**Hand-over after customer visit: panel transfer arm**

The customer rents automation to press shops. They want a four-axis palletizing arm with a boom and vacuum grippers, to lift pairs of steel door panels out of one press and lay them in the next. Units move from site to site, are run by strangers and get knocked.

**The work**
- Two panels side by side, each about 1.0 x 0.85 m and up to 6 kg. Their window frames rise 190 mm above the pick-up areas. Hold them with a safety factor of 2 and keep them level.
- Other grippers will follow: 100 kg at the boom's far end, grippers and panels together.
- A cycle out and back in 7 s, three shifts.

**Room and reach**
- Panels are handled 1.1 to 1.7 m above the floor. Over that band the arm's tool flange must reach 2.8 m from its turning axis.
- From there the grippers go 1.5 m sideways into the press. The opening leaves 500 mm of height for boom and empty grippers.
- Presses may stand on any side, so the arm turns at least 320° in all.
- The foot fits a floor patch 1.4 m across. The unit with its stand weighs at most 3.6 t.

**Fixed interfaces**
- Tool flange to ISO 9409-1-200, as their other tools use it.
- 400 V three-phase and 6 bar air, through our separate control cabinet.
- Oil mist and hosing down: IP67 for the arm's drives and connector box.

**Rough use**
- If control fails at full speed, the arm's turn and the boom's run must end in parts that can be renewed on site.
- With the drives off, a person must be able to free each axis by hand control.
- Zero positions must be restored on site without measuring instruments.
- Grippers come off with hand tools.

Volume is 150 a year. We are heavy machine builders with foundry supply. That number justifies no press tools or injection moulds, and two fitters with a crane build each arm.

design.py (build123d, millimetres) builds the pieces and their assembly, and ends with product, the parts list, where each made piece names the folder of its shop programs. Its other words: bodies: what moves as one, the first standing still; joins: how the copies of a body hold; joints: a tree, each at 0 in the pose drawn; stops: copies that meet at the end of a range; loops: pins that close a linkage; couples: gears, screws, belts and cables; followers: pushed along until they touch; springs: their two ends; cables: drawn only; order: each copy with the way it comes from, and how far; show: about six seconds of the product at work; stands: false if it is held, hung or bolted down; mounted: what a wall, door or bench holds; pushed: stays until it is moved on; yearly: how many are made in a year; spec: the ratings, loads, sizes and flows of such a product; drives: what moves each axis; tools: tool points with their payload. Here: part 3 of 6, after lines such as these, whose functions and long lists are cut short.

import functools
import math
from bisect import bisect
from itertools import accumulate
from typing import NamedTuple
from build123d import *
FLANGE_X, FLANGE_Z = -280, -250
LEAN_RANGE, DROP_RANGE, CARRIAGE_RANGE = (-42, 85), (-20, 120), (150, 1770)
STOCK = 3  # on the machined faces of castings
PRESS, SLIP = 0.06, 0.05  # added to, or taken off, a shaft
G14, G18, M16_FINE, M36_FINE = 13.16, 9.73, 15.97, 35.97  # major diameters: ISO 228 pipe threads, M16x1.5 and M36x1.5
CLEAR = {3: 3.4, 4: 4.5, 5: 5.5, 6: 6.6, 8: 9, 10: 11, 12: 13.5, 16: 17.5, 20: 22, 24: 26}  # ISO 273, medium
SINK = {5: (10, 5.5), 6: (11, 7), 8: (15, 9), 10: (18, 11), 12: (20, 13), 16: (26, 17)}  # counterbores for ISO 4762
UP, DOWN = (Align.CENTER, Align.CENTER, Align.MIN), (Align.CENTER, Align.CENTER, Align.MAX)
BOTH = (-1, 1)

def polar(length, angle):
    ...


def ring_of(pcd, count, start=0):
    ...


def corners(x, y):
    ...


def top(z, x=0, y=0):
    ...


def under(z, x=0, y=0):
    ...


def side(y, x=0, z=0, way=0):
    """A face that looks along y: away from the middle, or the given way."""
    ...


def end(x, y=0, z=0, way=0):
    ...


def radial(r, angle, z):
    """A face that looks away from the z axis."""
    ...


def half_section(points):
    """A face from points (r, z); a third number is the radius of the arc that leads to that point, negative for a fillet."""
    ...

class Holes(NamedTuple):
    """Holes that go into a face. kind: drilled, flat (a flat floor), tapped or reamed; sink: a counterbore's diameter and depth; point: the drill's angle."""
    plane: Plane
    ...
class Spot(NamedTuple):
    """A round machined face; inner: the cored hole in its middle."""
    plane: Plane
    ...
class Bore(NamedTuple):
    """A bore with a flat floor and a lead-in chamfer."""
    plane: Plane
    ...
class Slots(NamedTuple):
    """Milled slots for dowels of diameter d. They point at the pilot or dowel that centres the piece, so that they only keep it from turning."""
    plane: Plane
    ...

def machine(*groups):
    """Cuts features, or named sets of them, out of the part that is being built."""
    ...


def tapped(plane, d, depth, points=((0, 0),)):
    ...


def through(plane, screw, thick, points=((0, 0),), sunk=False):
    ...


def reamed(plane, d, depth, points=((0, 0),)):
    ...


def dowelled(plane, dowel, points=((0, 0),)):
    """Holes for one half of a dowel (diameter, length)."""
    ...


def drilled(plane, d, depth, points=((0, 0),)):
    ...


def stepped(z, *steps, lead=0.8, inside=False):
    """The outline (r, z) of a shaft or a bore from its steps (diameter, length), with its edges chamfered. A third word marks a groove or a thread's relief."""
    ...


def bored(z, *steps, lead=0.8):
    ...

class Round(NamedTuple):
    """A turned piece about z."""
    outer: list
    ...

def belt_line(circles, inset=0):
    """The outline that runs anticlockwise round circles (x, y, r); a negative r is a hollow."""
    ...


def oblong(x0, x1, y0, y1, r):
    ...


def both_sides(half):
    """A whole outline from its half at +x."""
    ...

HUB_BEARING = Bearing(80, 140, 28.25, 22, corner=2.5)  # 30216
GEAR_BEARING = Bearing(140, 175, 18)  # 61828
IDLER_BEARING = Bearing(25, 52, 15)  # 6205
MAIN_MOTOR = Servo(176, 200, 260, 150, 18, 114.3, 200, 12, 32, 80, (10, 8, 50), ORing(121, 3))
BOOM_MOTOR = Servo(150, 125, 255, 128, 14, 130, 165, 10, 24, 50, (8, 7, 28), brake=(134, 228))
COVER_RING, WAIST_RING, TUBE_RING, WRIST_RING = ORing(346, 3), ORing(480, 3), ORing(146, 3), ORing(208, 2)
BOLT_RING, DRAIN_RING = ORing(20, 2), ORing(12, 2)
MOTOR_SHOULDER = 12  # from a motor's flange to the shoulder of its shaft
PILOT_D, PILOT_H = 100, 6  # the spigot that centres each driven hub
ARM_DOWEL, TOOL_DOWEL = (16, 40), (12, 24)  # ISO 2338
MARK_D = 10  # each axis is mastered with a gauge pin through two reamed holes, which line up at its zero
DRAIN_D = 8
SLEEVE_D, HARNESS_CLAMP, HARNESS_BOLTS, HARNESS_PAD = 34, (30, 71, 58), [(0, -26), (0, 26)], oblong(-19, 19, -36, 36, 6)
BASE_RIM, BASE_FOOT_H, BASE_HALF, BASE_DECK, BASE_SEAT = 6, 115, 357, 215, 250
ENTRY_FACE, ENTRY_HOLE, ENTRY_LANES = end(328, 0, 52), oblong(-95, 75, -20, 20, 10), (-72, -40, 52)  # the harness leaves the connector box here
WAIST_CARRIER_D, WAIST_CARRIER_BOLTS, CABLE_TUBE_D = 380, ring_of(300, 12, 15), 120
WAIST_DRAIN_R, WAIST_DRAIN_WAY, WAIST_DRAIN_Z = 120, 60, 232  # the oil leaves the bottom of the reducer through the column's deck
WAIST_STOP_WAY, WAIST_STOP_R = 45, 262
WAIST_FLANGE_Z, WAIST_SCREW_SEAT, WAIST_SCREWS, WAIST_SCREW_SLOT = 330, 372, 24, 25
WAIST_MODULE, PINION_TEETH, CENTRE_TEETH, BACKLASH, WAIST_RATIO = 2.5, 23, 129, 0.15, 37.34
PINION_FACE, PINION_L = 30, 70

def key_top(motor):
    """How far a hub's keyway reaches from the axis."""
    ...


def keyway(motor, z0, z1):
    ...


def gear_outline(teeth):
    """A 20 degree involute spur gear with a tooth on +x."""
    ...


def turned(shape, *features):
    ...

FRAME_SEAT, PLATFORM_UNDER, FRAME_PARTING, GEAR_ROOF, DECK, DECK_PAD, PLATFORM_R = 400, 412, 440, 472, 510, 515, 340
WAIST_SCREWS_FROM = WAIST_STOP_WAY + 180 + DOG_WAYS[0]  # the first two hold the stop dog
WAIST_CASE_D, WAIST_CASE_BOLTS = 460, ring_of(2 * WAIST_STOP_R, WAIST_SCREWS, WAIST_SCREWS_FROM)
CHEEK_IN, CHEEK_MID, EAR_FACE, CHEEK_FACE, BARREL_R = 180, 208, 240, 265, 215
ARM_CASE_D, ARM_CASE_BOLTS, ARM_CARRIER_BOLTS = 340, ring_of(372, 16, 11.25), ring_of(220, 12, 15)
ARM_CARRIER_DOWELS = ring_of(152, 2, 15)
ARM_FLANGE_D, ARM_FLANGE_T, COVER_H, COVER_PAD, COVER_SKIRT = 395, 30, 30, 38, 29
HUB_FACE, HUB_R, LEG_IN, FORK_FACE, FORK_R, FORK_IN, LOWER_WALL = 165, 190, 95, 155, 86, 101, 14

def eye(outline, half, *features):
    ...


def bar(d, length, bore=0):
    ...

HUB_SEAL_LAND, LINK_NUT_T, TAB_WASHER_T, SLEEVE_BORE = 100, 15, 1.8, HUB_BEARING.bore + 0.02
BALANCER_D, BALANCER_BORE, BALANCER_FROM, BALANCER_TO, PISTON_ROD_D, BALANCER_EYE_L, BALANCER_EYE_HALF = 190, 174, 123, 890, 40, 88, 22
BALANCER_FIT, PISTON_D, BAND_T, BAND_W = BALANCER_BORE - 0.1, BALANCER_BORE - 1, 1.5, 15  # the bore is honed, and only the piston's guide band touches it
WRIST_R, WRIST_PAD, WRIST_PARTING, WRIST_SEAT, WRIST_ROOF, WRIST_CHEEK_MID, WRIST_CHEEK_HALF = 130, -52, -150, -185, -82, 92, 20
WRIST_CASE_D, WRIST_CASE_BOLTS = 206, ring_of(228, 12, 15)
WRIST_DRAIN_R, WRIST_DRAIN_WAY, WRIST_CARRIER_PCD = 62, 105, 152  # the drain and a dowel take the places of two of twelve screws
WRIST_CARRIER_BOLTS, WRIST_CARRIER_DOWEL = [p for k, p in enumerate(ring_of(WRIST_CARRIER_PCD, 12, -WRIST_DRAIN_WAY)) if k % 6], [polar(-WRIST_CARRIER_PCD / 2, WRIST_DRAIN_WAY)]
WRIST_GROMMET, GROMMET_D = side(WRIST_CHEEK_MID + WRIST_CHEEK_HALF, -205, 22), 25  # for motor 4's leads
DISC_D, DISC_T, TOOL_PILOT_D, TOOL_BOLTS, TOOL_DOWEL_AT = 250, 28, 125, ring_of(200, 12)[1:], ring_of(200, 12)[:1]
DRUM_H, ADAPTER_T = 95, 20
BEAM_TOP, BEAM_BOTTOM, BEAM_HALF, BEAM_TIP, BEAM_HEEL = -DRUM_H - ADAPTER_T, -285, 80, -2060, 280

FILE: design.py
BEAM_FLANK = BEAM_HALF + STOCK  # as extruded; the seats of rails and gearbox are milled
BEAM_GROOVE_X, BEAM_GROOVE_Z, BEAM_GROOVE_W = 66, -131, 8  # a groove runs along each shoulder and each upper flank
BEAM_GROOVE = [(0, 0), (0, STOCK), (BEAM_GROOVE_W, STOCK), (BEAM_GROOVE_W, 0)]
BEAM_OUTLINE = [(30, -133), (30, BEAM_TOP), *((BEAM_GROOVE_X + u, BEAM_TOP - v) for u, v in BEAM_GROOVE), (BEAM_FLANK, BEAM_TOP), *((BEAM_FLANK - v, BEAM_GROOVE_Z - u) for u, v in BEAM_GROOVE),
                (BEAM_FLANK, -150), (72, -158), (72, -218), (BEAM_FLANK, -226), (BEAM_FLANK, BEAM_BOTTOM), (62, BEAM_BOTTOM), (62, -256)]
BEAM_VOID = [(38, -141), (38, -135), (64, -135), (64, -246)]
PULLEY_Y, IDLER_Y, PULLEY_Z, PULLEY_TEETH = 175, -1975, -200, 48
BELT_PITCH, BELT_W, BELT_BACK, BELT_LAND, BELT_TOOTH = 10, 50, 1.1, 0.9, 2.5  # AT10
PULLEY_R = PULLEY_TEETH * BELT_PITCH / (2 * math.pi)
RAIL_Z, RAIL_Y, RAIL_L, RAIL_PITCH, RAIL_H, BLOCK_H, BLOCK_Y, BLOCK_BOLTS = -251, -960, 2100, 60, 22, 40, 140, corners(17.5, 17.5)  # size 25 profile rail
RAIL_W, RAIL_SEATS = 23, oblong(-BEAM_HALF, BEAM_HALF, BEAM_TIP - 5, BEAM_HEEL + 5, 4)
RAIL_SHOULDER = RAIL_Z + RAIL_W / 2  # both seats and the shoulders that the rails are set against are cut in one pass
RAIL_BOLTS = [((k + 0.5) * RAIL_PITCH - RAIL_L / 2, 0) for k in range(RAIL_L // RAIL_PITCH)]
ADAPTER_OUTLINE, ADAPTER_BOLTS = oblong(-150, 120, -270, 215, 25), [(s * 55, y) for s in BOTH for y in (-240, -160, 155, 195)]
ADAPTER_DOWELS, HOSE_HOLE_AT, HOSE_HOLE_D = [(55, -200), (-55, 175)], (-105, -125), 22  # the beam's first dowel enters a hole in the plate, the second a slot
VALVE_AT, VALVE_SIZE, VALVE_BOLTS = (0, -200), (76, 120, 95), corners(28, 50)
BOOM_PLUG_AT, BOOM_PLUG_SIZE, BOOM_PLUG_BOLTS, BOOM_PLUG_FOOT = (-115, -203), (57, 93, 100), corners(20, 53), 6
GEARBOX_L, GEARBOX_PILOT, GEARBOX_BOLTS, PULLEY_HALF = 70, 110, corners(30, 74), 29
BELT_COVER_HALF, BELT_COVER_T, BELT_COVER_FROM, BELT_COVER_TO, LADDER_PITCH, LADDER_SLOTS = 43, 2, -2010, -275, 48, 36
BELT_COVER_SCREWS = [(s * 37, BELT_COVER_FROM + 52 + k * 7 * LADDER_PITCH - LADDER_PITCH * (k == 5)) for s in BOTH for k in range(6)]
END_PLATE_T, END_BOLTS, TENSION_X = 8, [(s * x, z) for s in BOTH for x, z in ((55, -125), (71, -270))], 50
CARRIAGE_HALF, TOOLING_Z, SIDE_T, FLOOR_TOP, FLOOR_T = 200, -225, 30, -295, 20
BUFFER_D, BUFFER_H = 40, 20
# The controller stops the carriage 20 short of two shock absorbers at each end, which take 2000 J: 153 kg at 4.5 m/s, rotor, pulleys and the motor's greatest push bring 1930.
# Their 42 kN go into a block that is housed in the beam's lips, and the rails run on to the end of their stroke
ABSORBER_X, ABSORBER_Z, ABSORBER_STROKE, ABSORBER_OUT, ABSORBER_L, ANVIL_Y, ANVIL_HALF = 32, FLOOR_TOP - FLOOR_T / 2, 50, 72, 190, 108, 85
STOP_T, STOP_H, STOP_HOUSED, STOP_BOLTS = 60, 50, 5, corners(71, 18)
STOP_Y = [-out + way * (ANVIL_Y + ABSORBER_OUT + STOP_T / 2) for way, out in zip(BOTH, CARRIAGE_RANGE[::-1])]
STOP_HOUSINGS = [oblong(-100, 100, y - STOP_T / 2 - SLIP, y + STOP_T / 2 + SLIP, 11) for y in STOP_Y]
PULLEY_SLOTS, IDLER_SLOT = [oblong(-30, 30, PULLEY_Y - 85, BEAM_HEEL + 25, 12), oblong(-30, 30, BEAM_TIP - 25, IDLER_Y + 85, 12)], [(10, 0, 12.55), (BEAM_TIP - IDLER_Y - 15, 0, 12.55)]
ADAPTER_DRUM = Round(stepped(-DRUM_H - PILOT_H, (PILOT_D - SLIP, PILOT_H), (228, DRUM_H), (TOOL_PILOT_D - SLIP, PILOT_H)), [(35, -DRUM_H - PILOT_H), (35, PILOT_H)])
DRUM_HOLES = {"tool bolts": through(top(0), 12, DRUM_H + 3, TOOL_BOLTS), "dowel": Slots(top(0), TOOL_DOWEL_AT, TOOL_DOWEL[0], TOOL_DOWEL[1] / 2 + 1)}
DRUM_DOWEL = dowelled(under(-DRUM_H), TOOL_DOWEL, TOOL_DOWEL_AT)
ADAPTER_HOLES = {"pilot": Bore(under(0), PILOT_D, ADAPTER_T + 0.5, 96), "tool bolts": through(under(0), 12, ADAPTER_T, TOOL_BOLTS, True)._replace(kind="flat"),
                 "drum dowel": Slots(top(ADAPTER_T), TOOL_DOWEL_AT, TOOL_DOWEL[0], ADAPTER_T), "second beam dowel": Slots(top(ADAPTER_T), ADAPTER_DOWELS[1:], TOOL_DOWEL[0], ADAPTER_T, ADAPTER_DOWELS[0])}
ADAPTER_JIG = {"beam screws": through(top(ADAPTER_T), 10, ADAPTER_T + 4, ADAPTER_BOLTS), "valve screws": tapped(top(ADAPTER_T, *VALVE_AT), 6, ADAPTER_T + 2, VALVE_BOLTS),
               "connector screws": tapped(top(ADAPTER_T, *BOOM_PLUG_AT), 5, ADAPTER_T + 2, BOOM_PLUG_BOLTS), "first beam dowel": reamed(top(ADAPTER_T), TOOL_DOWEL[0], ADAPTER_T + 2, ADAPTER_DOWELS[:1]),
               "hose hole": drilled(top(ADAPTER_T, *HOSE_HOLE_AT), HOSE_HOLE_D, ADAPTER_T + 1)}
GEARBOX_FACE, GEARBOX_SEAT_W = end(BEAM_HALF, PULLEY_Y, PULLEY_Z), BOOM_MOTOR.side + 4
TRAY_W, TRAY_H, TRAY_T, TRAY_L, TRAY_AT = 55, 45, 2, 1960, Plane((-72, BEAM_TIP + 1, -216), (-1, 0, 0), (0, 1, 0)).location  # the carriage's energy chain rolls in this channel
TRAY_RIB, TRAY_RIB_H = 15, 14  # the rib keeps the chain, which runs 10 from the beam's flank, within 4 of its line
TRAY_SECTION = [(0, 0), (TRAY_W, 0), (TRAY_W, TRAY_H), (TRAY_W - TRAY_T, TRAY_H), (TRAY_W - TRAY_T, TRAY_T), (TRAY_RIB + TRAY_T, TRAY_T), (TRAY_RIB + TRAY_T, TRAY_RIB_H), (TRAY_RIB, TRAY_RIB_H), (TRAY_RIB, TRAY_T),
                (TRAY_T, TRAY_T), (TRAY_T, TRAY_H), (0, TRAY_H)]
TRAY_SCREWS = through(end(TRAY_T), 5, TRAY_T + 2, [(20, 170 + 290 * k) for k in range(7)])
CHAIN_X, CHAIN_H, CHAIN_R, CHAIN_L, CHAIN_FIXED, CHAIN_TOWED = -107, 20, 60, 1100, -1185, -225  # the last two: where its brackets stand, on the boom and on the carriage
CHAIN_STRAIGHT = CHAIN_L - math.pi * CHAIN_R  # it lets the carriage run from 50 to 1870, which is 50 past either end of the absorbers' stroke
CHAIN_BRACKET, CHAIN_BOLTS = (34, 30, CHAIN_H), [(-12.5, 0), (12.5, 0)]
CHAIN_LOW = TRAY_AT.position.Z + TRAY_T
CHAIN_HIGH = CHAIN_LOW + 2 * CHAIN_R
TRAY_HOLES = {"driver's ways": drilled(end(TRAY_W), 10, TRAY_T + 1, TRAY_SCREWS.points), "tray screws": TRAY_SCREWS,
              "chain screws": through(Plane(TRAY_AT.inverse() * under(TRAY_AT.position.Z, CHAIN_X, CHAIN_FIXED).location), 4, TRAY_T + 1, CHAIN_BOLTS)}
BEAM_ABOVE = {"adapter screws": tapped(top(BEAM_TOP), 10, 23, ADAPTER_BOLTS), "adapter dowels": dowelled(top(BEAM_TOP), TOOL_DOWEL, ADAPTER_DOWELS), "cover screws": tapped(top(BEAM_TOP), 4, 10, BELT_COVER_SCREWS)}
BEAM_BELOW = {"stop screws": tapped(under(BEAM_BOTTOM + STOP_HOUSED), 8, 22, [(x, v - y) for y in STOP_Y for x, v in STOP_BOLTS])}
BEAM_RIGHT = {"rail screws": tapped(end(BEAM_HALF, RAIL_Y, RAIL_Z), 6, 14, RAIL_BOLTS), "gearbox seat": Bore(GEARBOX_FACE, GEARBOX_PILOT, 20), "gearbox screws": tapped(GEARBOX_FACE, 8, 21, GEARBOX_BOLTS)}
CARRIAGE_MARK, CARRIAGE_ZERO = (-170, 40), 1000  # in the carriage's side, and how far out the carriage is mastered
BEAM_MARK = reamed(end(72, CARRIAGE_MARK[0] - CARRIAGE_ZERO, TOOLING_Z + CARRIAGE_MARK[1]), MARK_D, 10)
BEAM_LEFT = {"rail screws": tapped(end(-BEAM_HALF, RAIL_Y, RAIL_Z), 6, 14, RAIL_BOLTS), "way to the pulley's screw": Bore(end(-BEAM_HALF, PULLEY_Y, PULLEY_Z), 44, 17, lead=0),
             "tray screws": tapped(Plane(TRAY_AT * end(0, way=1).location), 5, 10, TRAY_SCREWS.points)}
BEAM_ENDS = {"tip": tapped(side(BEAM_TIP), 8, 20, END_BOLTS), "heel": tapped(side(BEAM_HEEL), 8, 20, [(x, -z) for x, z in END_BOLTS])}


def make_adapter_drum():
    return turned(ADAPTER_DRUM, DRUM_HOLES, DRUM_DOWEL)

def make_adapter_plate():
    with BuildPart() as plate:
        extrude(Face(belt_line(ADAPTER_OUTLINE)), ADAPTER_T)
        machine(ADAPTER_HOLES, ADAPTER_JIG)
    return plate.part


def make_beam():
    with BuildPart() as beam:
        with BuildSketch(Plane.XZ.offset(-BEAM_HEEL)):
            Polygon(*both_sides(BEAM_OUTLINE)[::-1], align=None)
            Polygon(*both_sides(BEAM_VOID)[::-1], align=None, mode=Mode.SUBTRACT)
        extrude(amount=BEAM_HEEL - BEAM_TIP)
        for slot in PULLEY_SLOTS:
            extrude(top(BEAM_BOTTOM) * Face(belt_line(slot)), BEAM_TOP - BEAM_BOTTOM, mode=Mode.SUBTRACT)
        extrude(end(0, IDLER_Y, PULLEY_Z, 1) * Face(belt_line(IDLER_SLOT)), BEAM_HALF, both=True, mode=Mode.SUBTRACT)
        with Locations(*[end(s * BEAM_HALF, (BEAM_TIP + BEAM_HEEL) / 2, (BEAM_BOTTOM + RAIL_SHOULDER) / 2) for s in BOTH]):
            Box(BEAM_HEEL - BEAM_TIP, RAIL_SHOULDER - BEAM_BOTTOM, STOCK, align=UP, mode=Mode.SUBTRACT)
        with Locations(GEARBOX_FACE):
            Box(GEARBOX_SEAT_W, BEAM_TOP - BEAM_BOTTOM, STOCK, align=UP, mode=Mode.SUBTRACT)
        for housing in STOP_HOUSINGS:
            extrude(top(BEAM_BOTTOM) * Face(belt_line(housing)), STOP_HOUSED, mode=Mode.SUBTRACT)
        machine(BEAM_ABOVE, BEAM_BELOW, BEAM_RIGHT, BEAM_LEFT, BEAM_ENDS, BEAM_MARK)
    return beam.part


def make_belt_cover():
    with BuildPart() as cover:
        with BuildSketch():
            with Locations((0, (BELT_COVER_FROM + BELT_COVER_TO) / 2)):
                RectangleRounded(2 * BELT_COVER_HALF, BELT_COVER_TO - BELT_COVER_FROM, 4)
                with GridLocations(1, LADDER_PITCH, 1, LADDER_SLOTS):
                    RectangleRounded(66, 28, 2, mode=Mode.SUBTRACT)
            with Locations(*BELT_COVER_SCREWS):
                Circle(CLEAR[4] / 2, mode=Mode.SUBTRACT)
        extrude(amount=BELT_COVER_T)
    return cover.part


def make_hose_tray():
    with BuildPart() as tray:
        with BuildSketch():
            Polygon(*TRAY_SECTION, align=None)
        extrude(amount=TRAY_L)
        machine(TRAY_HOLES)
    return tray.part


def make_end_plate():
    with BuildPart() as plate:
        with BuildSketch():
            with Locations((0, PULLEY_Z)):
                RectangleRounded(2 * BEAM_FLANK, BEAM_TOP - BEAM_BOTTOM, 4)
            with Locations(*END_BOLTS, *[(s * TENSION_X, PULLEY_Z) for s in BOTH]):
                Circle(CLEAR[8] / 2, mode=Mode.SUBTRACT)
        extrude(amount=END_PLATE_T)
    return plate.part


IDLER_LAND, AXLE_HALF = 12, 71
IDLER_SEATS = (IDLER_BEARING.seat, PULLEY_HALF - IDLER_LAND)
IDLER = Round(stepped(-PULLEY_HALF, (round(2 * (PULLEY_R - BELT_LAND - BELT_TOOTH), 1), 2 * PULLEY_HALF)), bored(-PULLEY_HALF, IDLER_SEATS, (46, 2 * IDLER_LAND), IDLER_SEATS))
IDLER_AXLE = Round(stepped(-AXLE_HALF, (IDLER_BEARING.journal, AXLE_HALF - IDLER_LAND), (31, 2 * IDLER_LAND), (IDLER_BEARING.journal, AXLE_HALF - IDLER_LAND)))
AXLE_THREADS = tapped(side(-IDLER_BEARING.bore / 2), 8, 28, [(0, s * TENSION_X) for s in BOTH])
STOP_OUTLINE = oblong(-BEAM_HALF - 2, BEAM_HALF + 2, -STOP_H, 0, 2)
STOP_FRONT, STOP_HOLES = {"absorber threads": tapped(top(STOP_T / 2), M36_FINE, STOP_T + 3, [(s * ABSORBER_X, ABSORBER_Z - BEAM_BOTTOM - STOP_HOUSED) for s in BOTH])}, {"stop screws": through(side(-STOP_H), 8, STOP_H + 3, STOP_BOLTS)}


def make_idler():
    return turned(IDLER)


def make_idler_axle():
    return turned(IDLER_AXLE, AXLE_THREADS)


def make_stop_block():
    return eye(STOP_OUTLINE, STOP_T / 2, STOP_FRONT, STOP_HOLES)


# ---------------------------------------------------------------- carriage; side plates and tooling have z outward from the beam's middle and y up
SIDE_IN = BEAM_HALF + BLOCK_H
SIDE_OUT, SIDE_TOP = SIDE_IN + SIDE_T, 72
SIDE_REBATE, SIDE_REBATE_FROM = 10, 2  # above the rail blocks, each side is cut back to pass the tray
SIDE_OUTLINE = oblong(-CARRIAGE_HALF, CARRIAGE_HALF, FLOOR_TOP - TOOLING_Z, SIDE_TOP, 6)
FLOOR_BOLTS, SOCKET_BOLTS, SOCKET_PILOT = (-175, -85, 85, 175), ring_of(114, 6), 60
TOW_BOLTS, SIDE_CLIP, TOW_W, TOW_H, TOW_T, TOW_L = [(186, 44), (186, 62)], (95, 25), 65, 100, 4, 68
TOW_AT = Plane((-SIDE_OUT - TOW_T, CHAIN_TOWED - CHAIN_BRACKET[1] / 2, CHAIN_HIGH), (1, 0, 0), (0, 1, 0)).location
TOW_HOLES = {"side screws": through(Plane(TOW_AT.inverse() * end(-SIDE_OUT - TOW_T, 0, TOOLING_Z).location), 6, TOW_T + 1, [(-x, -y) for x, y in TOW_BOLTS]),
             "chain screws": through(Plane(TOW_AT.inverse() * under(CHAIN_HIGH - TOW_T, CHAIN_X, CHAIN_TOWED).location), 4, TOW_T + 1, CHAIN_BOLTS)}
SIDE_HOLES = {"pilot": Bore(top(SIDE_T / 2), SOCKET_PILOT, SIDE_T + 0.5), "socket screws": tapped(top(SIDE_T / 2), 8, SIDE_T + 3, SOCKET_BOLTS),
              "block screws": through(top(SIDE_T / 2), 6, SIDE_T, [(s * BLOCK_Y + u, RAIL_Z - TOOLING_Z + v) for s in BOTH for u, v in BLOCK_BOLTS], True),
              "tow arm and clip": tapped(top(SIDE_T / 2), 6, 14, [*TOW_BOLTS, SIDE_CLIP]), "mastering hole": reamed(top(SIDE_T / 2), MARK_D, SIDE_T + 1, [CARRIAGE_MARK])}
SIDE_EDGE = {"floor screws": tapped(side(FLOOR_TOP - TOOLING_Z), 8, 18, [(x, 0) for x in FLOOR_BOLTS])}  # tightened last: the blocks set the sides apart, within the play of the floor's holes
CLAMP_BOLTS, CLAMP_OUTLINE, CLAMP_T, CLAMP_TEETH, CLAMP_GROOVE = [(s * 34, y) for s in BOTH for y in (-90, -30, 30, 90)], oblong(-43, 43, -105, 105, 1), 12, 21, 7.5  # ten teeth for each end of the belt
SADDLE_T = round(PULLEY_Z - PULLEY_R - BELT_BACK - FLOOR_TOP, 1)
EJECTOR_X, EJECTOR_SIZE, EJECTOR_BOLTS = 85, (44, 150, 50), [(0, -62), (0, 62)]
FLOOR_HOLES = {"side screws": through(under(0), 8, FLOOR_T + 3, [(s * (SIDE_IN + SIDE_T / 2), y) for s in BOTH for y in FLOOR_BOLTS]), "clamp screws": through(under(0), 6, FLOOR_T + 3, CLAMP_BOLTS),
               "ejector screws": tapped(under(0), 6, FLOOR_T + 2, [(s * EJECTOR_X, y) for s in BOTH for _, y in EJECTOR_BOLTS])}
SADDLE_HOLES, CLAMP_HOLES = {"clamp screws": through(top(SADDLE_T / 2), 6, SADDLE_T, CLAMP_BOLTS)}, {"clamp screws": tapped(top(CLAMP_T / 2), 6, CLAMP_T + 2, CLAMP_BOLTS)}


def make_carriage_side():
    with BuildPart() as plate:
        extrude(Face(belt_line(SIDE_OUTLINE)), SIDE_T / 2, both=True)
        with Locations((0, SIDE_REBATE_FROM, -SIDE_T / 2)):
            Box(2 * CARRIAGE_HALF, SIDE_TOP, SIDE_REBATE, align=(Align.CENTER, Align.MIN, Align.MIN), mode=Mode.SUBTRACT)
        machine(SIDE_HOLES, SIDE_EDGE)
    return plate.part


def make_tow_arm():
    with BuildPart() as arm:
        with BuildSketch():
            Rectangle(TOW_W, TOW_T, align=Align.MIN)
            Rectangle(TOW_T, TOW_H, align=Align.MIN)
        extrude(amount=TOW_L)
        machine(TOW_HOLES)
    return arm.part


def floor_blank():
    with BuildPart() as blank:
        with BuildSketch():
            RectangleRounded(2 * SIDE_OUT, 2 * CARRIAGE_HALF, 6)
            with Locations((0, -CARRIAGE_HALF), (0, CARRIAGE_HALF)):
                RectangleRounded(2 * ANVIL_HALF, 2 * (CARRIAGE_HALF - ANVIL_Y), 12, mode=Mode.SUBTRACT)
        extrude(amount=FLOOR_T)
    return blank.part


def make_carriage_floor():
    with BuildPart() as floor:
        add(floor_blank())
        machine(FLOOR_HOLES)
    return floor.part


def make_belt_saddle():
    return eye(CLAMP_OUTLINE, SADDLE_T / 2, SADDLE_HOLES)


def make_belt_clamp():
    with BuildPart() as clamp:
        extrude(Face(belt_line(CLAMP_OUTLINE)), CLAMP_T / 2, both=True)
        with Locations(top(CLAMP_T / 2)), GridLocations(1, BELT_PITCH, 1, CLAMP_TEETH):
            Box(100, CLAMP_GROOVE, BELT_TOOTH, align=DOWN, mode=Mode.SUBTRACT)
        machine(CLAMP_HOLES)
    return clamp.part


# ---------------------------------------------------------------- tooling
SOCKET_END, PLUG_D, PLUG_L, LOCK_Z, YOKE_AT, YOKE_T, CROSSARM_L = 340, 70, 110, 290, 470, 30, 550
SOCKET_BODY, SOCKET_FLANGE_T, SPIGOT_BOLTS, CROSSARM_BOLTS = 98, 15, ring_of(66, 4, 45), corners(53, 24)
COUPLING_SOCKET = Round(stepped(SIDE_OUT - 5, (SOCKET_PILOT - SLIP, 5), (132, SOCKET_FLANGE_T), (SOCKET_BODY, SOCKET_END - SIDE_OUT - SOCKET_FLANGE_T)),
                        [(20, SIDE_OUT - 5), (20, SOCKET_END - PLUG_L - 2), *bored(SOCKET_END - PLUG_L - 2, (0, 0), (PLUG_D, PLUG_L + 2))[4:]])
COUPLING_SPIGOT = Round(stepped(SOCKET_END - PLUG_L, (PLUG_D - 2 * SLIP, PLUG_L), (90, YOKE_AT - SOCKET_END)), [(20, SOCKET_END - PLUG_L), (20, YOKE_AT)])
LOCK_FACE = side(SOCKET_BODY / 2 - 1.5, 0, LOCK_Z)  # the plunger's pin stands 7.5 deep in the spigot, and 0.5 clear of it when pulled
SOCKET_HOLES, SOCKET_LOCK = through(under(SIDE_OUT), 8, SOCKET_FLANGE_T + 3, SOCKET_BOLTS), {"plunger seat": Spot(LOCK_FACE, 30, stock=1.5), "plunger thread": tapped(LOCK_FACE, M16_FINE, 17)}
SPIGOT_HOLES = {"yoke screws": tapped(top(YOKE_AT), 10, 24, SPIGOT_BOLTS), "lock hole": Holes(side(PLUG_D / 2, 0, LOCK_Z), [(0, 0)], 8.1, 22)}
# two set screws of 12 kN bear on flats and press the spigot into its bore: they hold 400 N m without play, and the rated load brings 204
GRIP_Z, GRIP_WAYS, GRIP_FLAT, GRIP_SCREW = 308, (45, 135), 3, (20, 20)
GRIP_THREADS = [tapped(radial(SOCKET_BODY / 2, way, GRIP_Z), GRIP_SCREW[0], 21) for way in GRIP_WAYS]
GRIP_FLATS = [Spot(radial(PLUG_D / 2 - GRIP_FLAT, way, GRIP_Z), 24, stock=GRIP_FLAT) for way in GRIP_WAYS]
SIDE_ROD_X, SIDE_ROD_Y, SIDE_ROD_D, SIDE_ROD_WALL, SIDE_ROD_FROM, SIDE_ROD_L, SLIT = 115, -15, 30, 3, 270, 1000, 2
YOKE_HALF = [(45, -35, 22), (150, -29, 8), (150, -1, 8), (110, 19, -12), (45, 35, 22)]
YOKE_OUTLINE = YOKE_HALF + [(-x, y, r) for x, y, r in YOKE_HALF[::-1]]
YOKE_HOLES = {**{f"rod bore {k + 1}": Bore(top(YOKE_T / 2, s * SIDE_ROD_X, SIDE_ROD_Y), SIDE_ROD_D, YOKE_T + 0.5) for k, s in enumerate(BOTH)},
              "crossarm screws": through(top(YOKE_T / 2), 8, YOKE_T, CROSSARM_BOLTS, True), "spigot screws": through(top(YOKE_T / 2), 10, YOKE_T, SPIGOT_BOLTS)}
YOKE_PINCH = Holes(side(7), [(s * (SIDE_ROD_X + 28), 0) for s in BOTH], 8, 50, "tapped", (CLEAR[8], 22))
CROSSARM_OUTLINE, CROSSARM_VOID = [(40, -55), (65, -30), (65, 30), (40, 55)], [(38, -51), (45, -44), (45, -17), (61, -14), (61, 14), (45, 17), (45, 44), (38, 51)]
CROSSARM_THREADS = [tapped(face, 8, 22, CROSSARM_BOLTS) for face in (under(0), top(CROSSARM_L))]
BRANCH_AT, BRANCH_LEAN, BRANCH_L, BRANCH_CLAMP_END, HOLDER_R, HOLDER_SEAT, HOLDER_BOTTOM, CUP_D, CUP_H = (370, 815), 26, 175, 46, 24, 21.5, -26, 80, 28
BRANCH_CLAMP = oblong(-40, BRANCH_CLAMP_END, -21, 21, 5)
BRANCH_CLAMP_BORE, BRANCH_PINCH = {"rod bore": Bore(top(YOKE_T / 2), SIDE_ROD_D, YOKE_T + 0.5)}, Holes(side(21), [(-27, 0)], 8, 45, "tapped", (CLEAR[8], 21))
BRANCH_THREAD, BRANCH_RELIEF = tapped(end(BRANCH_CLAMP_END), 12, 22), (9.2, 3, "relief")
CLAMP_STUD_L, HOLDER_STUD_L, HOLDER_GAP = 19, 25, 11  # the holder is turned on its stud until the cup is level, and locked by a thin nut
BRANCH = Round(stepped(-CLAMP_STUD_L, (12, CLAMP_STUD_L - 3), BRANCH_RELIEF, (19, BRANCH_L), BRANCH_RELIEF, (12, HOLDER_STUD_L - 3)))
CUP_HOLDER = Round([(HOLDER_R - 1, HOLDER_BOTTOM), (HOLDER_R, HOLDER_BOTTOM + 1), (HOLDER_R, 0), (0, HOLDER_R, HOLDER_R)])
HOLDER_FACE, HOLDER_PORT = Plane(Rot(BRANCH_LEAN, 0, 0) * Pos(0, 0, HOLDER_SEAT)), end(HOLDER_R - 2, 0, -15)
HOLDER_TOP = {"branch seat": Spot(HOLDER_FACE, 26), "branch thread": tapped(HOLDER_FACE, 12, 19)}
HOLDER_SIDE = {"port seat": Spot(HOLDER_PORT, 20, stock=2), "port": tapped(HOLDER_PORT, G18, 9), "vacuum way": Holes(HOLDER_PORT, [(0, 0)], 5, 20)}
HOLDER_THREAD = tapped(under(HOLDER_BOTTOM), G14, 11)
CUP_VALVE_L = 28  # the hose fitting in each holder's port holds a flow check valve, which shuts off a cup that tears or lifts
CUP_OUT, CUP_DOWN = polar(BRANCH_CLAMP_END + BRANCH_L + HOLDER_GAP + HOLDER_SEAT, 90 - BRANCH_LEAN)
CUP_Y, CUP_Z = SIDE_ROD_X + CUP_OUT, SIDE_ROD_Y - CUP_DOWN


def make_coupling_socket():
    return turned(COUPLING_SOCKET, SOCKET_HOLES, SOCKET_LOCK, *GRIP_THREADS)


def make_coupling_spigot():
    return turned(COUPLING_SPIGOT, SPIGOT_HOLES, *GRIP_FLATS)


def make_yoke():
    with BuildPart() as yoke:
        extrude(Face(belt_line(YOKE_OUTLINE)), YOKE_T / 2, both=True)
        with Locations(*[(s * (SIDE_ROD_X + 30), SIDE_ROD_Y) for s in BOTH]):
            Box(60, SLIT, YOKE_T, mode=Mode.SUBTRACT)
        machine(YOKE_HOLES, YOKE_PINCH)
    return yoke.part


def make_crossarm():
    with BuildPart() as arm:
        with BuildSketch():
            Polygon(*both_sides(CROSSARM_OUTLINE), align=None)
            Polygon(*both_sides(CROSSARM_VOID), align=None, mode=Mode.SUBTRACT)
        extrude(amount=CROSSARM_L)
        machine(*CROSSARM_THREADS)
    return arm.part


def make_side_rod():
    return bar(SIDE_ROD_D, SIDE_ROD_L, SIDE_ROD_D - 2 * SIDE_ROD_WALL)


def make_branch_clamp():
    with BuildPart() as clamp:
        extrude(Face(belt_line(BRANCH_CLAMP)), YOKE_T / 2, both=True)
        with Locations((-30, 0)):
            Box(60, SLIT, YOKE_T, mode=Mode.SUBTRACT)
        machine(BRANCH_CLAMP_BORE, BRANCH_PINCH, BRANCH_THREAD)
    return clamp.part


def make_branch():
    return turned(BRANCH)


def make_cup_holder():
    return turned(CUP_HOLDER, HOLDER_TOP, HOLDER_SIDE, HOLDER_THREAD)


# the work, which the vacuum in four cups holds: a pressed inner door panel, x outward from the beam, z = 0 where the cups sit
DOOR_OUTLINE = [(245, -480, 20), (560, -470, 70), (830, -525, 35), (930, -500, -25), (1235, -490, 22), (1000, -160, 250), (820, 290, 60), (260, 300, 35)]
DOOR_WINDOW = [(885, -410, 20), (1205, -468, 20), (995, -160, 222), (880, 235, 15)]
DOOR_OPENING = [(460, -105, 25), (515, -205, 25), (715, -275, 25), (670, -105, 25)]
DOOR_ACROSS = [(200, -85), (310, 0), (870, 0), (1300, 200)]  # heights from the sill to the top of the window frame
DOOR_ALONG = [(-600, -30), (-500, -22), (-440, 14), (-370, 30), (-290, 0), (290, 0), (380, -30)]


def eased(table, at):
    (a, u), (b, v) = next(pair for pair in zip(table, table[1:]) if at <= pair[1][0])
    t = (at - a) / (b - a)
    return u + (v - u) * t * t * (3 - 2 * t)


@functools.cache
def make_right_door():
    skin = Face.make_surface_from_array_of_points([[Vector(x, y, eased(DOOR_ACROSS, x) + eased(DOOR_ALONG, y) * eased([(200, 1), (850, 1), (1000, 0), (1300, 0)], x))
                                                    for y in range(-600, 381, 20)] for x in range(200, 1301, 25)], tol=0.05, min_deg=3)
    with BuildPart() as door:
        add(Solid.extrude(skin, (0, 0, -1.2)))
        with BuildSketch():
            add(Face(belt_line(DOOR_OUTLINE)))
            add([Face(belt_line(DOOR_WINDOW)), Face(belt_line(DOOR_OPENING))], mode=Mode.SUBTRACT)
            with Locations((590, 90), (520, -300)):
                Circle(16, mode=Mode.SUBTRACT)
        extrude(amount=300, both=True, mode=Mode.INTERSECT)
    return door.part


def make_left_door():
    with BuildPart() as door:
        add(make_right_door())
        mirror(about=Plane.YZ, mode=Mode.REPLACE)
    return door.part


# ---------------------------------------------------------------- bought parts
def lathed(points, *features):
    with BuildPart() as piece:
        revolve(half_section(points))
        machine(*features)
    return piece.part


def hexagon(across, z0, z1, mode=Mode.ADD):
    extrude(Face(Wire.make_polygon([(*p, z0) for p in ring_of(across / math.cos(math.pi / 6), 6)])), z1 - z0, dir=(0, 0, 1), mode=mode)


def shank(d, length):
    return [(0, -length), (d / 2 - 0.5, -length), (d / 2, 0.5 - length), (d / 2, 0)]


@functools.cache
def make_cap_screw(d, length):  # ISO 4762
    head, key = {3: (5.5, 2.5), 4: (7, 3), 5: (8.5, 4), 6: (10, 5), 8: (13, 6), 10: (16, 8), 12: (18, 10), 16: (24, 14), 20: (30, 17)}[d]
    with BuildPart() as screw:
        revolve(half_section([*shank(d, length), (head / 2, 0), (head / 2, d), (0, d)]))
        hexagon(key, 0.45 * d, d, Mode.SUBTRACT)
    return screw.part


def make_gland_screw():  # ISO 7380 M10x25
    with BuildPart() as screw:
        revolve(half_section([*shank(10, 25), (8.75, 0), (8.75, 0.8), (4, 5.5, 10), (0, 5.5)]))
        hexagon(6, 2.3, 5.5, Mode.SUBTRACT)
    return screw.part


def make_base_bolt():  # ISO 4017 M24x150
    with BuildPart() as bolt:
        revolve(half_section([*shank(24, 150), (0, 0)]))
        hexagon(36, 0, 15)
    return bolt.part


def make_nut(d, across, high):
    with BuildPart() as nut:
        hexagon(across, 0, high)
        Cylinder(d / 2, high, align=UP, mode=Mode.SUBTRACT)
    return nut.part


def make_link_nut():  # DIN 981 KM16
    with BuildPart() as nut:
        revolve(half_section([(40, 0), (47.5, 0), (52.5, 3), (52.5, LINK_NUT_T), (40, LINK_NUT_T)]))
        with PolarLocations(52.5, 4):
            Box(7, 8, LINK_NUT_T, align=UP, mode=Mode.SUBTRACT)
    return nut.part


def make_tab_washer():  # DIN 5406 MB16, with one tab bent into the nut; the others lie flat
    with BuildPart() as washer:
        with BuildSketch():
            Circle(47.5)
            with PolarLocations(51, 18, 360 / 19, 360 * 18 / 19):
                Rectangle(10, 7.5)
            Rectangle(51, 7.5, align=(Align.MIN, Align.CENTER))
            Circle(40.1, mode=Mode.SUBTRACT)
            with Locations((36.5, 0)):
                Rectangle(5, 10, align=(Align.MIN, Align.CENTER))
        extrude(amount=TAB_WASHER_T)
        with Locations((51 - TAB_WASHER_T / 2, 0)):
            Box(TAB_WASHER_T, 7.5, 8, align=UP)
    return washer.part


def make_piston_nut():  # ISO 7040 M24
    with BuildPart() as nut:
        add(make_nut(24, 36, 21.5))
        revolve(half_section([(12, 21.5), (16.9, 21.5), (16.9, 26.2), (14.4, 28.7), (12, 28.7)]))
    return nut.part


def make_headless(d, length, key):
    """An ISO 4026 set screw, or a DIN 906 plug."""
    with BuildPart() as screw:
        revolve(half_section([*shank(d, length), (0, 0)]))
        hexagon(key, -0.4 * length, 0, Mode.SUBTRACT)
    return screw.part


def make_dowel(d, length):  # ISO 2338
    return turned(Round(stepped(0, (d, length), lead=d / 10)))


def make_spring_pin(d, length):  # ISO 8752
    with BuildPart() as pin:
        revolve(Round(stepped(0, (d, length), lead=0.5), [(0.3 * d, 0), (0.3 * d, length)]).section())
        Box(d, 0.6, length, align=(Align.MIN, Align.CENTER, Align.MIN), mode=Mode.SUBTRACT)
    return pin.part


def make_guide_band():
    with BuildPart() as band:
        add(bar(BALANCER_FIT, BAND_W, BALANCER_BORE - 2 * BAND_T))
        Box(BALANCER_BORE, 8, BAND_W, align=(Align.MIN, Align.CENTER, Align.MIN), mode=Mode.SUBTRACT)  # air and grease pass between its ends
    return band.part


def make_grease_nipple():  # DIN 71412 A
    with BuildPart() as nipple:
        revolve(half_section([*shank(G18, 5.5), (4, 3), (2.4, 6.5), (3.25, 8), (2, 10), (0, 10)]))
        hexagon(11, 0, 3)
    return nipple.part


ABSORBER_BODY = (ABSORBER_OUT - ABSORBER_L, ABSORBER_OUT - ABSORBER_STROKE - 12)


def make_shock_absorber():
    return turned(Round(stepped(ABSORBER_BODY[0], (M36_FINE, ABSORBER_BODY[1] - ABSORBER_BODY[0]), (12, ABSORBER_STROKE), (30, 12))))


def race(b, gap):
    """The line between a bearing's rings, rising; the rolling elements belong to the inner one."""
    mid, deep = (b.bore + b.od) / 4, (b.od - b.bore) / 2
    if b.cup:
        return [(mid + 0.12 * deep + gap, 0), (mid + 0.32 * deep + gap, b.cup)]
    return [(mid + k * deep + gap, t * b.width) for k, t in ((0.15, 0), (0.15, 0.2), (0.3, 0.35), (0.3, 0.65), (0.15, 0.8), (0.15, 1))]


@functools.cache
def make_outer_ring(b):
    r, high = b.od / 2, b.cup or b.width
    return lathed([(r - 1, 0), (r, 1), (r, high - 1), (r - 1, high), *race(b, 0.04)[::-1]])


@functools.cache
def make_inner_ring(b):
    r, line = b.bore / 2, race(b, 0)
    if b.cup:
        (r0, _), (r1, z1) = line
        line = [(r0 + (r1 - r0) * 2 / z1, 2), (r1, z1), (r + 8, z1 + 2), (r + 8, b.width)]
    return lathed([(r, line[0][1] + 1), (r + 1, line[0][1]), *line, (r + b.corner, b.width), (r, b.width - b.corner)])


def make_shaft_seal(shaft, od, width):  # DIN 3760
    r, R = shaft / 2, od / 2
    return lathed([(R, 0), (R, width), (r + 2, width), (r, width * 0.4), (r, width * 0.25), (r + 3, width * 0.2), (r + 4, width - 2), (R - 2, width - 2), (R - 2, 0)])


def make_end_cap():
    r = HUB_BEARING.od / 2
    return lathed([(r, 0), (r, 10), (0, 10), (0, 8), (r - 2, 8), (r - 2, 0)])


def make_circlip(b):  # DIN 472
    with BuildPart() as clip:
        with BuildSketch():
            Circle(b.clip[0] / 2)
            Circle(b.od / 2 - 4, mode=Mode.SUBTRACT)
            Rectangle(b.od, 12, align=(Align.MIN, Align.CENTER), mode=Mode.SUBTRACT)
        extrude(amount=b.clip[1])
    return clip.part


def make_o_ring(size):
    with BuildPart() as ring:
        with Locations((0, 0, -0.4 * size.cord)):
            Torus((size.bore + size.cord) / 2, size.cord / 2)
    return ring.part


TERMINAL_T, TERMINAL_END = 1, end(-22, 0, 3)
MOTOR_LEADS, BUNDLE_D = ((14, -3.5), (6, 7.5)), 30  # diameter and place of a motor's two cables in their pair; the bundle that goes up the arms


def make_entry_grommet():
    with BuildPart() as grommet:
        extrude(Face(belt_line(ENTRY_HOLE)), 22, dir=(0, 0, -1))
        extrude(Face(belt_line(ENTRY_HOLE, -4)), 3, dir=(0, 0, 1))
        with BuildSketch():
            Circle(BUNDLE_D / 2)
            for d, u in MOTOR_LEADS:
                with Locations(*[(lane + u, 0) for lane in ENTRY_LANES]):
                    Circle(d / 2)
        extrude(amount=25, both=True, mode=Mode.SUBTRACT)
    return grommet.part


def make_ring_terminal():
    with BuildPart() as terminal:
        with BuildSketch():
            Circle(6)
            Rectangle(14, 5, align=(Align.MAX, Align.CENTER))
            Circle(3.2, mode=Mode.SUBTRACT)
        extrude(amount=TERMINAL_T)
        with Locations(TERMINAL_END):
            Cylinder(2.8, 12, align=DOWN)
    return terminal.part


def make_buffer():
    return lathed([*shank(8, 20), (BUFFER_D / 2, 0), (BUFFER_D / 2, BUFFER_H - 3), (BUFFER_D / 2 - 3, BUFFER_H), (0, BUFFER_H)])


def key_place(m):
    """Where the key lies in a shaft that points to -z."""
    return Plane((key_top(m) - 0.3 - m.key[1], 0, -(MOTOR_SHOULDER + m.out) / 2), (0, 0, 1), (1, 0, 0)).location


def make_key(m):  # DIN 6885 A
    with BuildPart() as key:
        with BuildSketch():
            SlotOverall(m.key[2], m.key[0])
        extrude(amount=m.key[1])
    return key.part


def shaft_thread(m):
    return tapped(under(-m.out), 10 if m.shaft > 30 else 6, 22 if m.shaft > 30 else 17)


def motor_plugs(m):
    return [Plane((s * 0.13 * m.side, -m.side / 2, m.square - 25), (1, 0, 0), (0, -1, 0)) for s in BOTH]


PLUG_H = 16


def motor_housings(m):
    """From, to and side of the stator's housing, and behind it of seam, brake housing, seam and end shield."""
    if not m.brake:
        return [(m.flange, m.square, m.side)]
    wide, to = m.brake
    return [(m.flange, m.square, m.side), (m.square, m.square + 3, wide - 4), (m.square + 3, to - 14, wide), (to - 14, to - 12, wide - 4), (to - 12, to, wide)]


def make_motor_case(m):
    """The flange's face is z = 0; the shaft points to -z."""
    with BuildPart() as case:
        with BuildSketch():
            RectangleRounded(m.side, m.side, m.side / 10)
        extrude(amount=m.flange)
        for z0, z1, wide in motor_housings(m):
            with BuildSketch(top(z0)):
                Rectangle(wide, wide)
                with Locations(*corners(m.side / 2, m.side / 2)):
                    RectangleRounded(*[m.side - 2 * m.bolts()[0][0] + 2 * m.screw] * 2, m.screw, mode=Mode.SUBTRACT)
            extrude(amount=z1 - z0)
        revolve(half_section([(0, -4), (m.pilot / 2 - 0.5, -4), (m.pilot / 2, -3.5), (m.pilot / 2, 0), (m.tail / 2, 1), (m.tail / 2, m.length - 6), (m.tail / 2 - 6, m.length, 6), (0, m.length)]))
        with Locations(*motor_plugs(m)):
            Cylinder(12, PLUG_H, align=UP)
        revolve(half_section([(0, -4), (m.shaft / 2 + 4.05, -4), (m.shaft / 2 + 4.05, m.flange), (m.tail / 2 - 6, m.flange), (m.tail / 2 - 6, m.length - 5), (0, m.length - 5)]), mode=Mode.SUBTRACT)
        machine(through(top(m.flange), m.screw, m.flange, m.bolts()))
        if m.ring:
            add(m.ring.groove(under(0)), mode=Mode.SUBTRACT)
    return case.part


def motor_ring(m, inner, *heights):
    return [(m.tail / 2 - 6, heights[0] * m.length), (m.tail / 2 - 6, heights[-1] * m.length), *((r, t * m.length) for r, t in zip(inner[::-1], heights[::-1]))]


def make_motor_stator(m):
    r = 0.27 * m.tail + 0.6
    return lathed(motor_ring(m, (r + 5, r, r, r + 5), 0.11, 0.17, 0.58, 0.64))


def make_motor_brake(m):
    r, disc = m.shaft / 2 + 5, 0.33 * m.tail + 1
    return lathed(motor_ring(m, (r, r, disc, disc, r, r), 0.66, 0.689, 0.689, 0.721, 0.721, 0.83))


def make_motor_resolver(m):
    return lathed(motor_ring(m, (m.shaft / 2 + 4.4, m.shaft / 2 + 4.4), 0.86, 0.93))


def make_motor_rotor(m):
    r, drum, disc = m.shaft / 2 + 4, 0.27 * m.tail, 0.33 * m.tail
    return lathed([*((u, z - MOTOR_SHOULDER) for u, z in shank(m.shaft, m.out - MOTOR_SHOULDER)), (r, -MOTOR_SHOULDER), (r, m.flange + 0.05), (r + 5, m.flange + 0.05),
                   *((u, t * m.length) for u, t in ((r + 5, 0.17), (drum, 0.17), (drum, 0.58), (r, 0.58), (r, 0.69), (disc, 0.69), (disc, 0.72), (r, 0.72))), (r, m.length - 5.05), (0, m.length - 5.05)],
                  shaft_thread(m)) - key_place(m) * make_key(m)


def make_input_gear(m, d, length, seat):
    """A cycloidal reducer's input gear, on its motor's shaft."""
    screw = shaft_thread(m).d
    with BuildPart() as gear:
        revolve(Round(stepped(-length, (d, length - MOTOR_SHOULDER)), bored(-length, (SINK[screw][0], length - seat), (CLEAR[screw], seat - m.out - 1), (m.shaft, m.out + 1 - MOTOR_SHOULDER), lead=0.3)).section())
        keyway(m, -m.out, 0)
    return gear.part


def main_bearing(r, z0, z1):
    """The line between a reducer's carrier and its case, over its two angular-contact bearings."""
    return [(r, z0), (r, z0 + 14), (r - 12, z0 + 26), (r - 12, z1 - 22), (r, z1 - 10), (r, z1)]


ARM_CASE_FROM, ARM_CASE_TO, ARM_CARRIER_TO, ARM_CARRIER_R = 172, CHEEK_FACE + ARM_FLANGE_T, 298, 135
ARM_CARRIER_HOLES = Holes(top(ARM_CARRIER_TO), ARM_CARRIER_BOLTS, CLEAR[16], ARM_CARRIER_TO - HUB_FACE + 1, "drilled", (26, 20))
ARM_INPUT, WRIST_INPUT = (52, 120, 100), (36, 100, 65)  # diameter, length, and the depth of the screw's seat
WAIST_CARRIER_THREADS, PINION_Z = tapped(under(BASE_SEAT), 16, 30, WAIST_CARRIER_BOLTS), DECK_PAD - MOTOR_SHOULDER - PINION_L

WRIST_FLANGE_Z, WRIST_FLANGE_TO, WRIST_CARRIER_THREADS = 40, WRIST_SEAT - FLANGE_Z, tapped(under(DISC_T), 12, 24, WRIST_CARRIER_BOLTS)
WAIST_OIL_WAY, WRIST_OIL_WAY = under(BASE_SEAT, *polar(WAIST_DRAIN_R, WAIST_DRAIN_WAY)), under(DISC_T, *polar(WRIST_DRAIN_R, WRIST_DRAIN_WAY))
# The screws' heads bear on the hardened carrier, and O-rings in its face keep the oil in: 12 x 125 kN hold 24700 N m by friction, beside the dowels
CARRIER_SEALS = [under(HUB_FACE, *p) for p in ARM_CARRIER_BOLTS]


def pilot(d):
    """The radius of a reducer's pilot, g7, for a seat of this diameter."""
    return d / 2 - 0.03


def make_arm_reducer_case():
    return lathed([(162, ARM_CASE_FROM), (162, CHEEK_FACE - 28), (pilot(ARM_CASE_D), CHEEK_FACE - 27), (pilot(ARM_CASE_D), CHEEK_FACE), (pilot(ARM_FLANGE_D), CHEEK_FACE), (pilot(ARM_FLANGE_D), ARM_CASE_TO),
                   *main_bearing(ARM_CARRIER_R + 0.05, ARM_CASE_FROM, ARM_CASE_TO)[::-1]], through(top(ARM_CASE_TO), 12, ARM_FLANGE_T, ARM_CASE_BOLTS)) - COVER_RING.groove(top(ARM_CASE_TO))


def make_arm_reducer_carrier():
    return lathed([*((r, z + HUB_FACE) for r, z in shank(PILOT_D - SLIP, PILOT_H)), (ARM_CARRIER_R, HUB_FACE), *main_bearing(ARM_CARRIER_R, ARM_CASE_FROM, ARM_CASE_TO), (ARM_CARRIER_R - 3, ARM_CARRIER_TO),
                   (ARM_INPUT[0] / 2 + 1, ARM_CARRIER_TO), (ARM_INPUT[0] / 2 + 1, 205), (0, 205)],
                  ARM_CARRIER_HOLES, *(dowelled(under(HUB_FACE, *p), ARM_DOWEL) for p in ARM_CARRIER_DOWELS)) - [BOLT_RING.groove(face) for face in CARRIER_SEALS]


def make_waist_reducer_case():
    with BuildPart() as case:
        revolve(half_section([(226, 262), (228, WAIST_FLANGE_Z), (280, WAIST_FLANGE_Z), (285, WAIST_FLANGE_Z + 5), (285, FRAME_SEAT), (pilot(WAIST_CASE_D), FRAME_SEAT), (pilot(WAIST_CASE_D), FRAME_SEAT + 10), *main_bearing(WAIST_CARRIER_D / 2 + 0.05, 262, FRAME_SEAT + 10)[::-1]]))
        with BuildSketch(top(WAIST_SCREW_SEAT)):
            with PolarLocations(WAIST_STOP_R + 20, WAIST_SCREWS, WAIST_SCREWS_FROM):
                SlotCenterToCenter(40, WAIST_SCREW_SLOT)
        extrude(amount=-43, mode=Mode.SUBTRACT)
        machine(through(top(FRAME_SEAT), 12, 30, WAIST_CASE_BOLTS))
        add(WAIST_RING.groove(top(FRAME_SEAT)), mode=Mode.SUBTRACT)
    return case.part


def make_waist_reducer_carrier():
    return lathed([(69, BASE_SEAT), (pilot(WAIST_CARRIER_D), BASE_SEAT), *main_bearing(pilot(WAIST_CARRIER_D), 262, FRAME_SEAT + 10), (85.1, FRAME_SEAT + 10), (85.1, 385), (69, 385)],
                  WAIST_CARRIER_THREADS, drilled(WAIST_OIL_WAY, DRAIN_D, 161)) - [TUBE_RING.groove(under(BASE_SEAT)), DRAIN_RING.groove(WAIST_OIL_WAY)]


def make_waist_centre_gear():
    with BuildPart() as gear:
        extrude(Pos(0, 0, PINION_Z + 1) * gear_outline(CENTRE_TEETH), PINION_FACE - 3, dir=(0, 0, 1))
        revolve(half_section([(0, 385.05), (85, 385.05), (85, 440), (75, 440), (75, GEAR_ROOF), (GEAR_BEARING.journal / 2, GEAR_ROOF), (GEAR_BEARING.journal / 2, GEAR_ROOF + 17), (0, GEAR_ROOF + 17)]))
        Cylinder(63, 1000, mode=Mode.SUBTRACT)
    return gear.part


def make_wrist_reducer_case():
    return lathed([(124, WRIST_FLANGE_Z), (124, WRIST_FLANGE_TO), (pilot(WRIST_CASE_D), WRIST_FLANGE_TO), (pilot(WRIST_CASE_D), WRIST_FLANGE_TO + 20), (95, WRIST_FLANGE_TO + 21), (95, 135), *main_bearing(87.05, WRIST_FLANGE_Z, 135)[::-1]],
                  through(top(WRIST_FLANGE_TO), 10, 25, WRIST_CASE_BOLTS)) - WRIST_RING.groove(top(WRIST_FLANGE_TO))


def make_wrist_reducer_carrier():
    bore = WRIST_INPUT[0] / 2 + 1
    return lathed([(0, DISC_T + 8), (PILOT_D / 2, DISC_T + 8), (PILOT_D / 2, DISC_T), (87, DISC_T), *main_bearing(87, WRIST_FLANGE_Z, 135), (bore, 135), (bore, 92), (0, 92)],
                  WRIST_CARRIER_THREADS, dowelled(under(DISC_T, *WRIST_CARRIER_DOWEL[0]), TOOL_DOWEL), drilled(WRIST_OIL_WAY, DRAIN_D, 108)) - DRAIN_RING.groove(WRIST_OIL_WAY)


# the boom's planetary gearbox: its face on the beam is z = 0, and its output points to -z
GEARBOX_OUT = MAIN_MOTOR._replace(out=MOTOR_SHOULDER + 2 * PULLEY_HALF - 2)
GEARBOX_SHOULDER = BEAM_HALF - PULLEY_HALF
GEARBOX_STUB = Pos(0, 0, MOTOR_SHOULDER - GEARBOX_SHOULDER)
GEARBOX_THREADS, GEARBOX_HOLES = tapped(top(GEARBOX_L), 10, 20, BOOM_MOTOR.bolts()), through(top(GEARBOX_L), 8, GEARBOX_L, GEARBOX_BOLTS, True)
JUNCTION_FACE, JUNCTION_SIZE, JUNCTION_BOLTS = side((BEAM_TOP - BEAM_BOTTOM) / 2 - 1, 0, 117), (110, 146, 70), [(s * 44, 61) for s in BOTH]
JUNCTION_THREADS, JUNCTION_HOLES = tapped(JUNCTION_FACE, 6, 12, JUNCTION_BOLTS), through(top(JUNCTION_SIZE[2]), 6, JUNCTION_SIZE[2], JUNCTION_BOLTS, True)
JUNCTION_PLUGS = [end(JUNCTION_SIZE[0] / 2, y, 50) for y in (-52, 0, 52)]
GEARBOX_END = tapped(Plane(GEARBOX_STUB * shaft_thread(GEARBOX_OUT).plane.location), 10, 22)


def make_gearbox_case():
    with BuildPart() as case:
        with BuildSketch():
            RectangleRounded(BOOM_MOTOR.side, BEAM_TOP - BEAM_BOTTOM - 2, 10)
        extrude(amount=GEARBOX_L)
        Cylinder(GEARBOX_PILOT / 2, 18, align=DOWN)
        Cylinder(38, 44, align=DOWN)
        revolve(half_section([(0, -44), (22.55, -44), (22.55, -12), (46, -12), (46, 14.1), (20.1, 14.1), (20.1, GEARBOX_L - 5), (BOOM_MOTOR.pilot / 2, GEARBOX_L - 5), (BOOM_MOTOR.pilot / 2, GEARBOX_L), (0, GEARBOX_L)]), mode=Mode.SUBTRACT)
        machine(GEARBOX_THREADS, GEARBOX_HOLES, JUNCTION_THREADS)
    return case.part


def make_junction_box():
    with BuildPart() as box:
        Box(*JUNCTION_SIZE, align=UP)
        fillet(box.edges().filter_by(Axis.Z), 6)
        with Locations(*JUNCTION_PLUGS):
            Cylinder(12, 2 * PLUG_H, align=UP)
        machine(JUNCTION_HOLES)
    return box.part


def clip_eye(d):
    return 0, d / 2 + 12, d / 2 + 2


def make_clip(d):  # DIN 3016, for a bundle of this diameter along x
    with BuildPart() as clip:
        with BuildSketch(Plane.YZ):
            with Locations((-8, 0)):
                Rectangle(d / 2 + 20, 2, align=Align.MIN)
            with Locations(clip_eye(d)[1:]):
                Circle(d / 2 + 1.9)
                Circle(d / 2, mode=Mode.SUBTRACT)
        extrude(amount=10, both=True)
        machine(through(top(2), 6, 2))
    return clip.part


HARNESS_CLAMP_HOLES = Holes(top(HARNESS_CLAMP[2]), HARNESS_BOLTS, CLEAR[6], HARNESS_CLAMP[2] + 0.5, "drilled", (SINK[6][0], 15))


def make_harness_clamp():
    with BuildPart() as clamp:
        Box(*HARNESS_CLAMP, align=UP)
        fillet(clamp.edges().filter_by(Axis.Z), 8)
        with Locations(end(0, 0, HARNESS_CLAMP[2] / 2, 1)):
            Cylinder(SLEEVE_D / 2, HARNESS_CLAMP[0], mode=Mode.SUBTRACT)
        machine(HARNESS_CLAMP_HOLES)
    return clamp.part


def make_grommet():
    return lathed([(8.5, -40), *shank(GROMMET_D, 40)[1:], (17, 0), (17, 4), (8.5, 4)])


def make_gearbox_output():
    return lathed([*((r, z - GEARBOX_SHOULDER) for r, z in shank(GEARBOX_OUT.shaft, GEARBOX_OUT.out - MOTOR_SHOULDER)), (22.5, -GEARBOX_SHOULDER), (22.5, -11.95), (45, -11.95), (45, 14), (10, 14), (10, -6), (0, -6)],
                  GEARBOX_END) - GEARBOX_STUB * key_place(GEARBOX_OUT) * make_key(GEARBOX_OUT)


def make_gearbox_sun():
    with BuildPart() as sun:
        revolve(half_section([(0, -5.95), (9, -5.95), (9, 15), (20, 15), (20, GEARBOX_L - MOTOR_SHOULDER), (BOOM_MOTOR.shaft / 2, GEARBOX_L - MOTOR_SHOULDER), (BOOM_MOTOR.shaft / 2, 19), (0, 19)]))
        keyway(BOOM_MOTOR, 20, GEARBOX_L)
    return sun.part
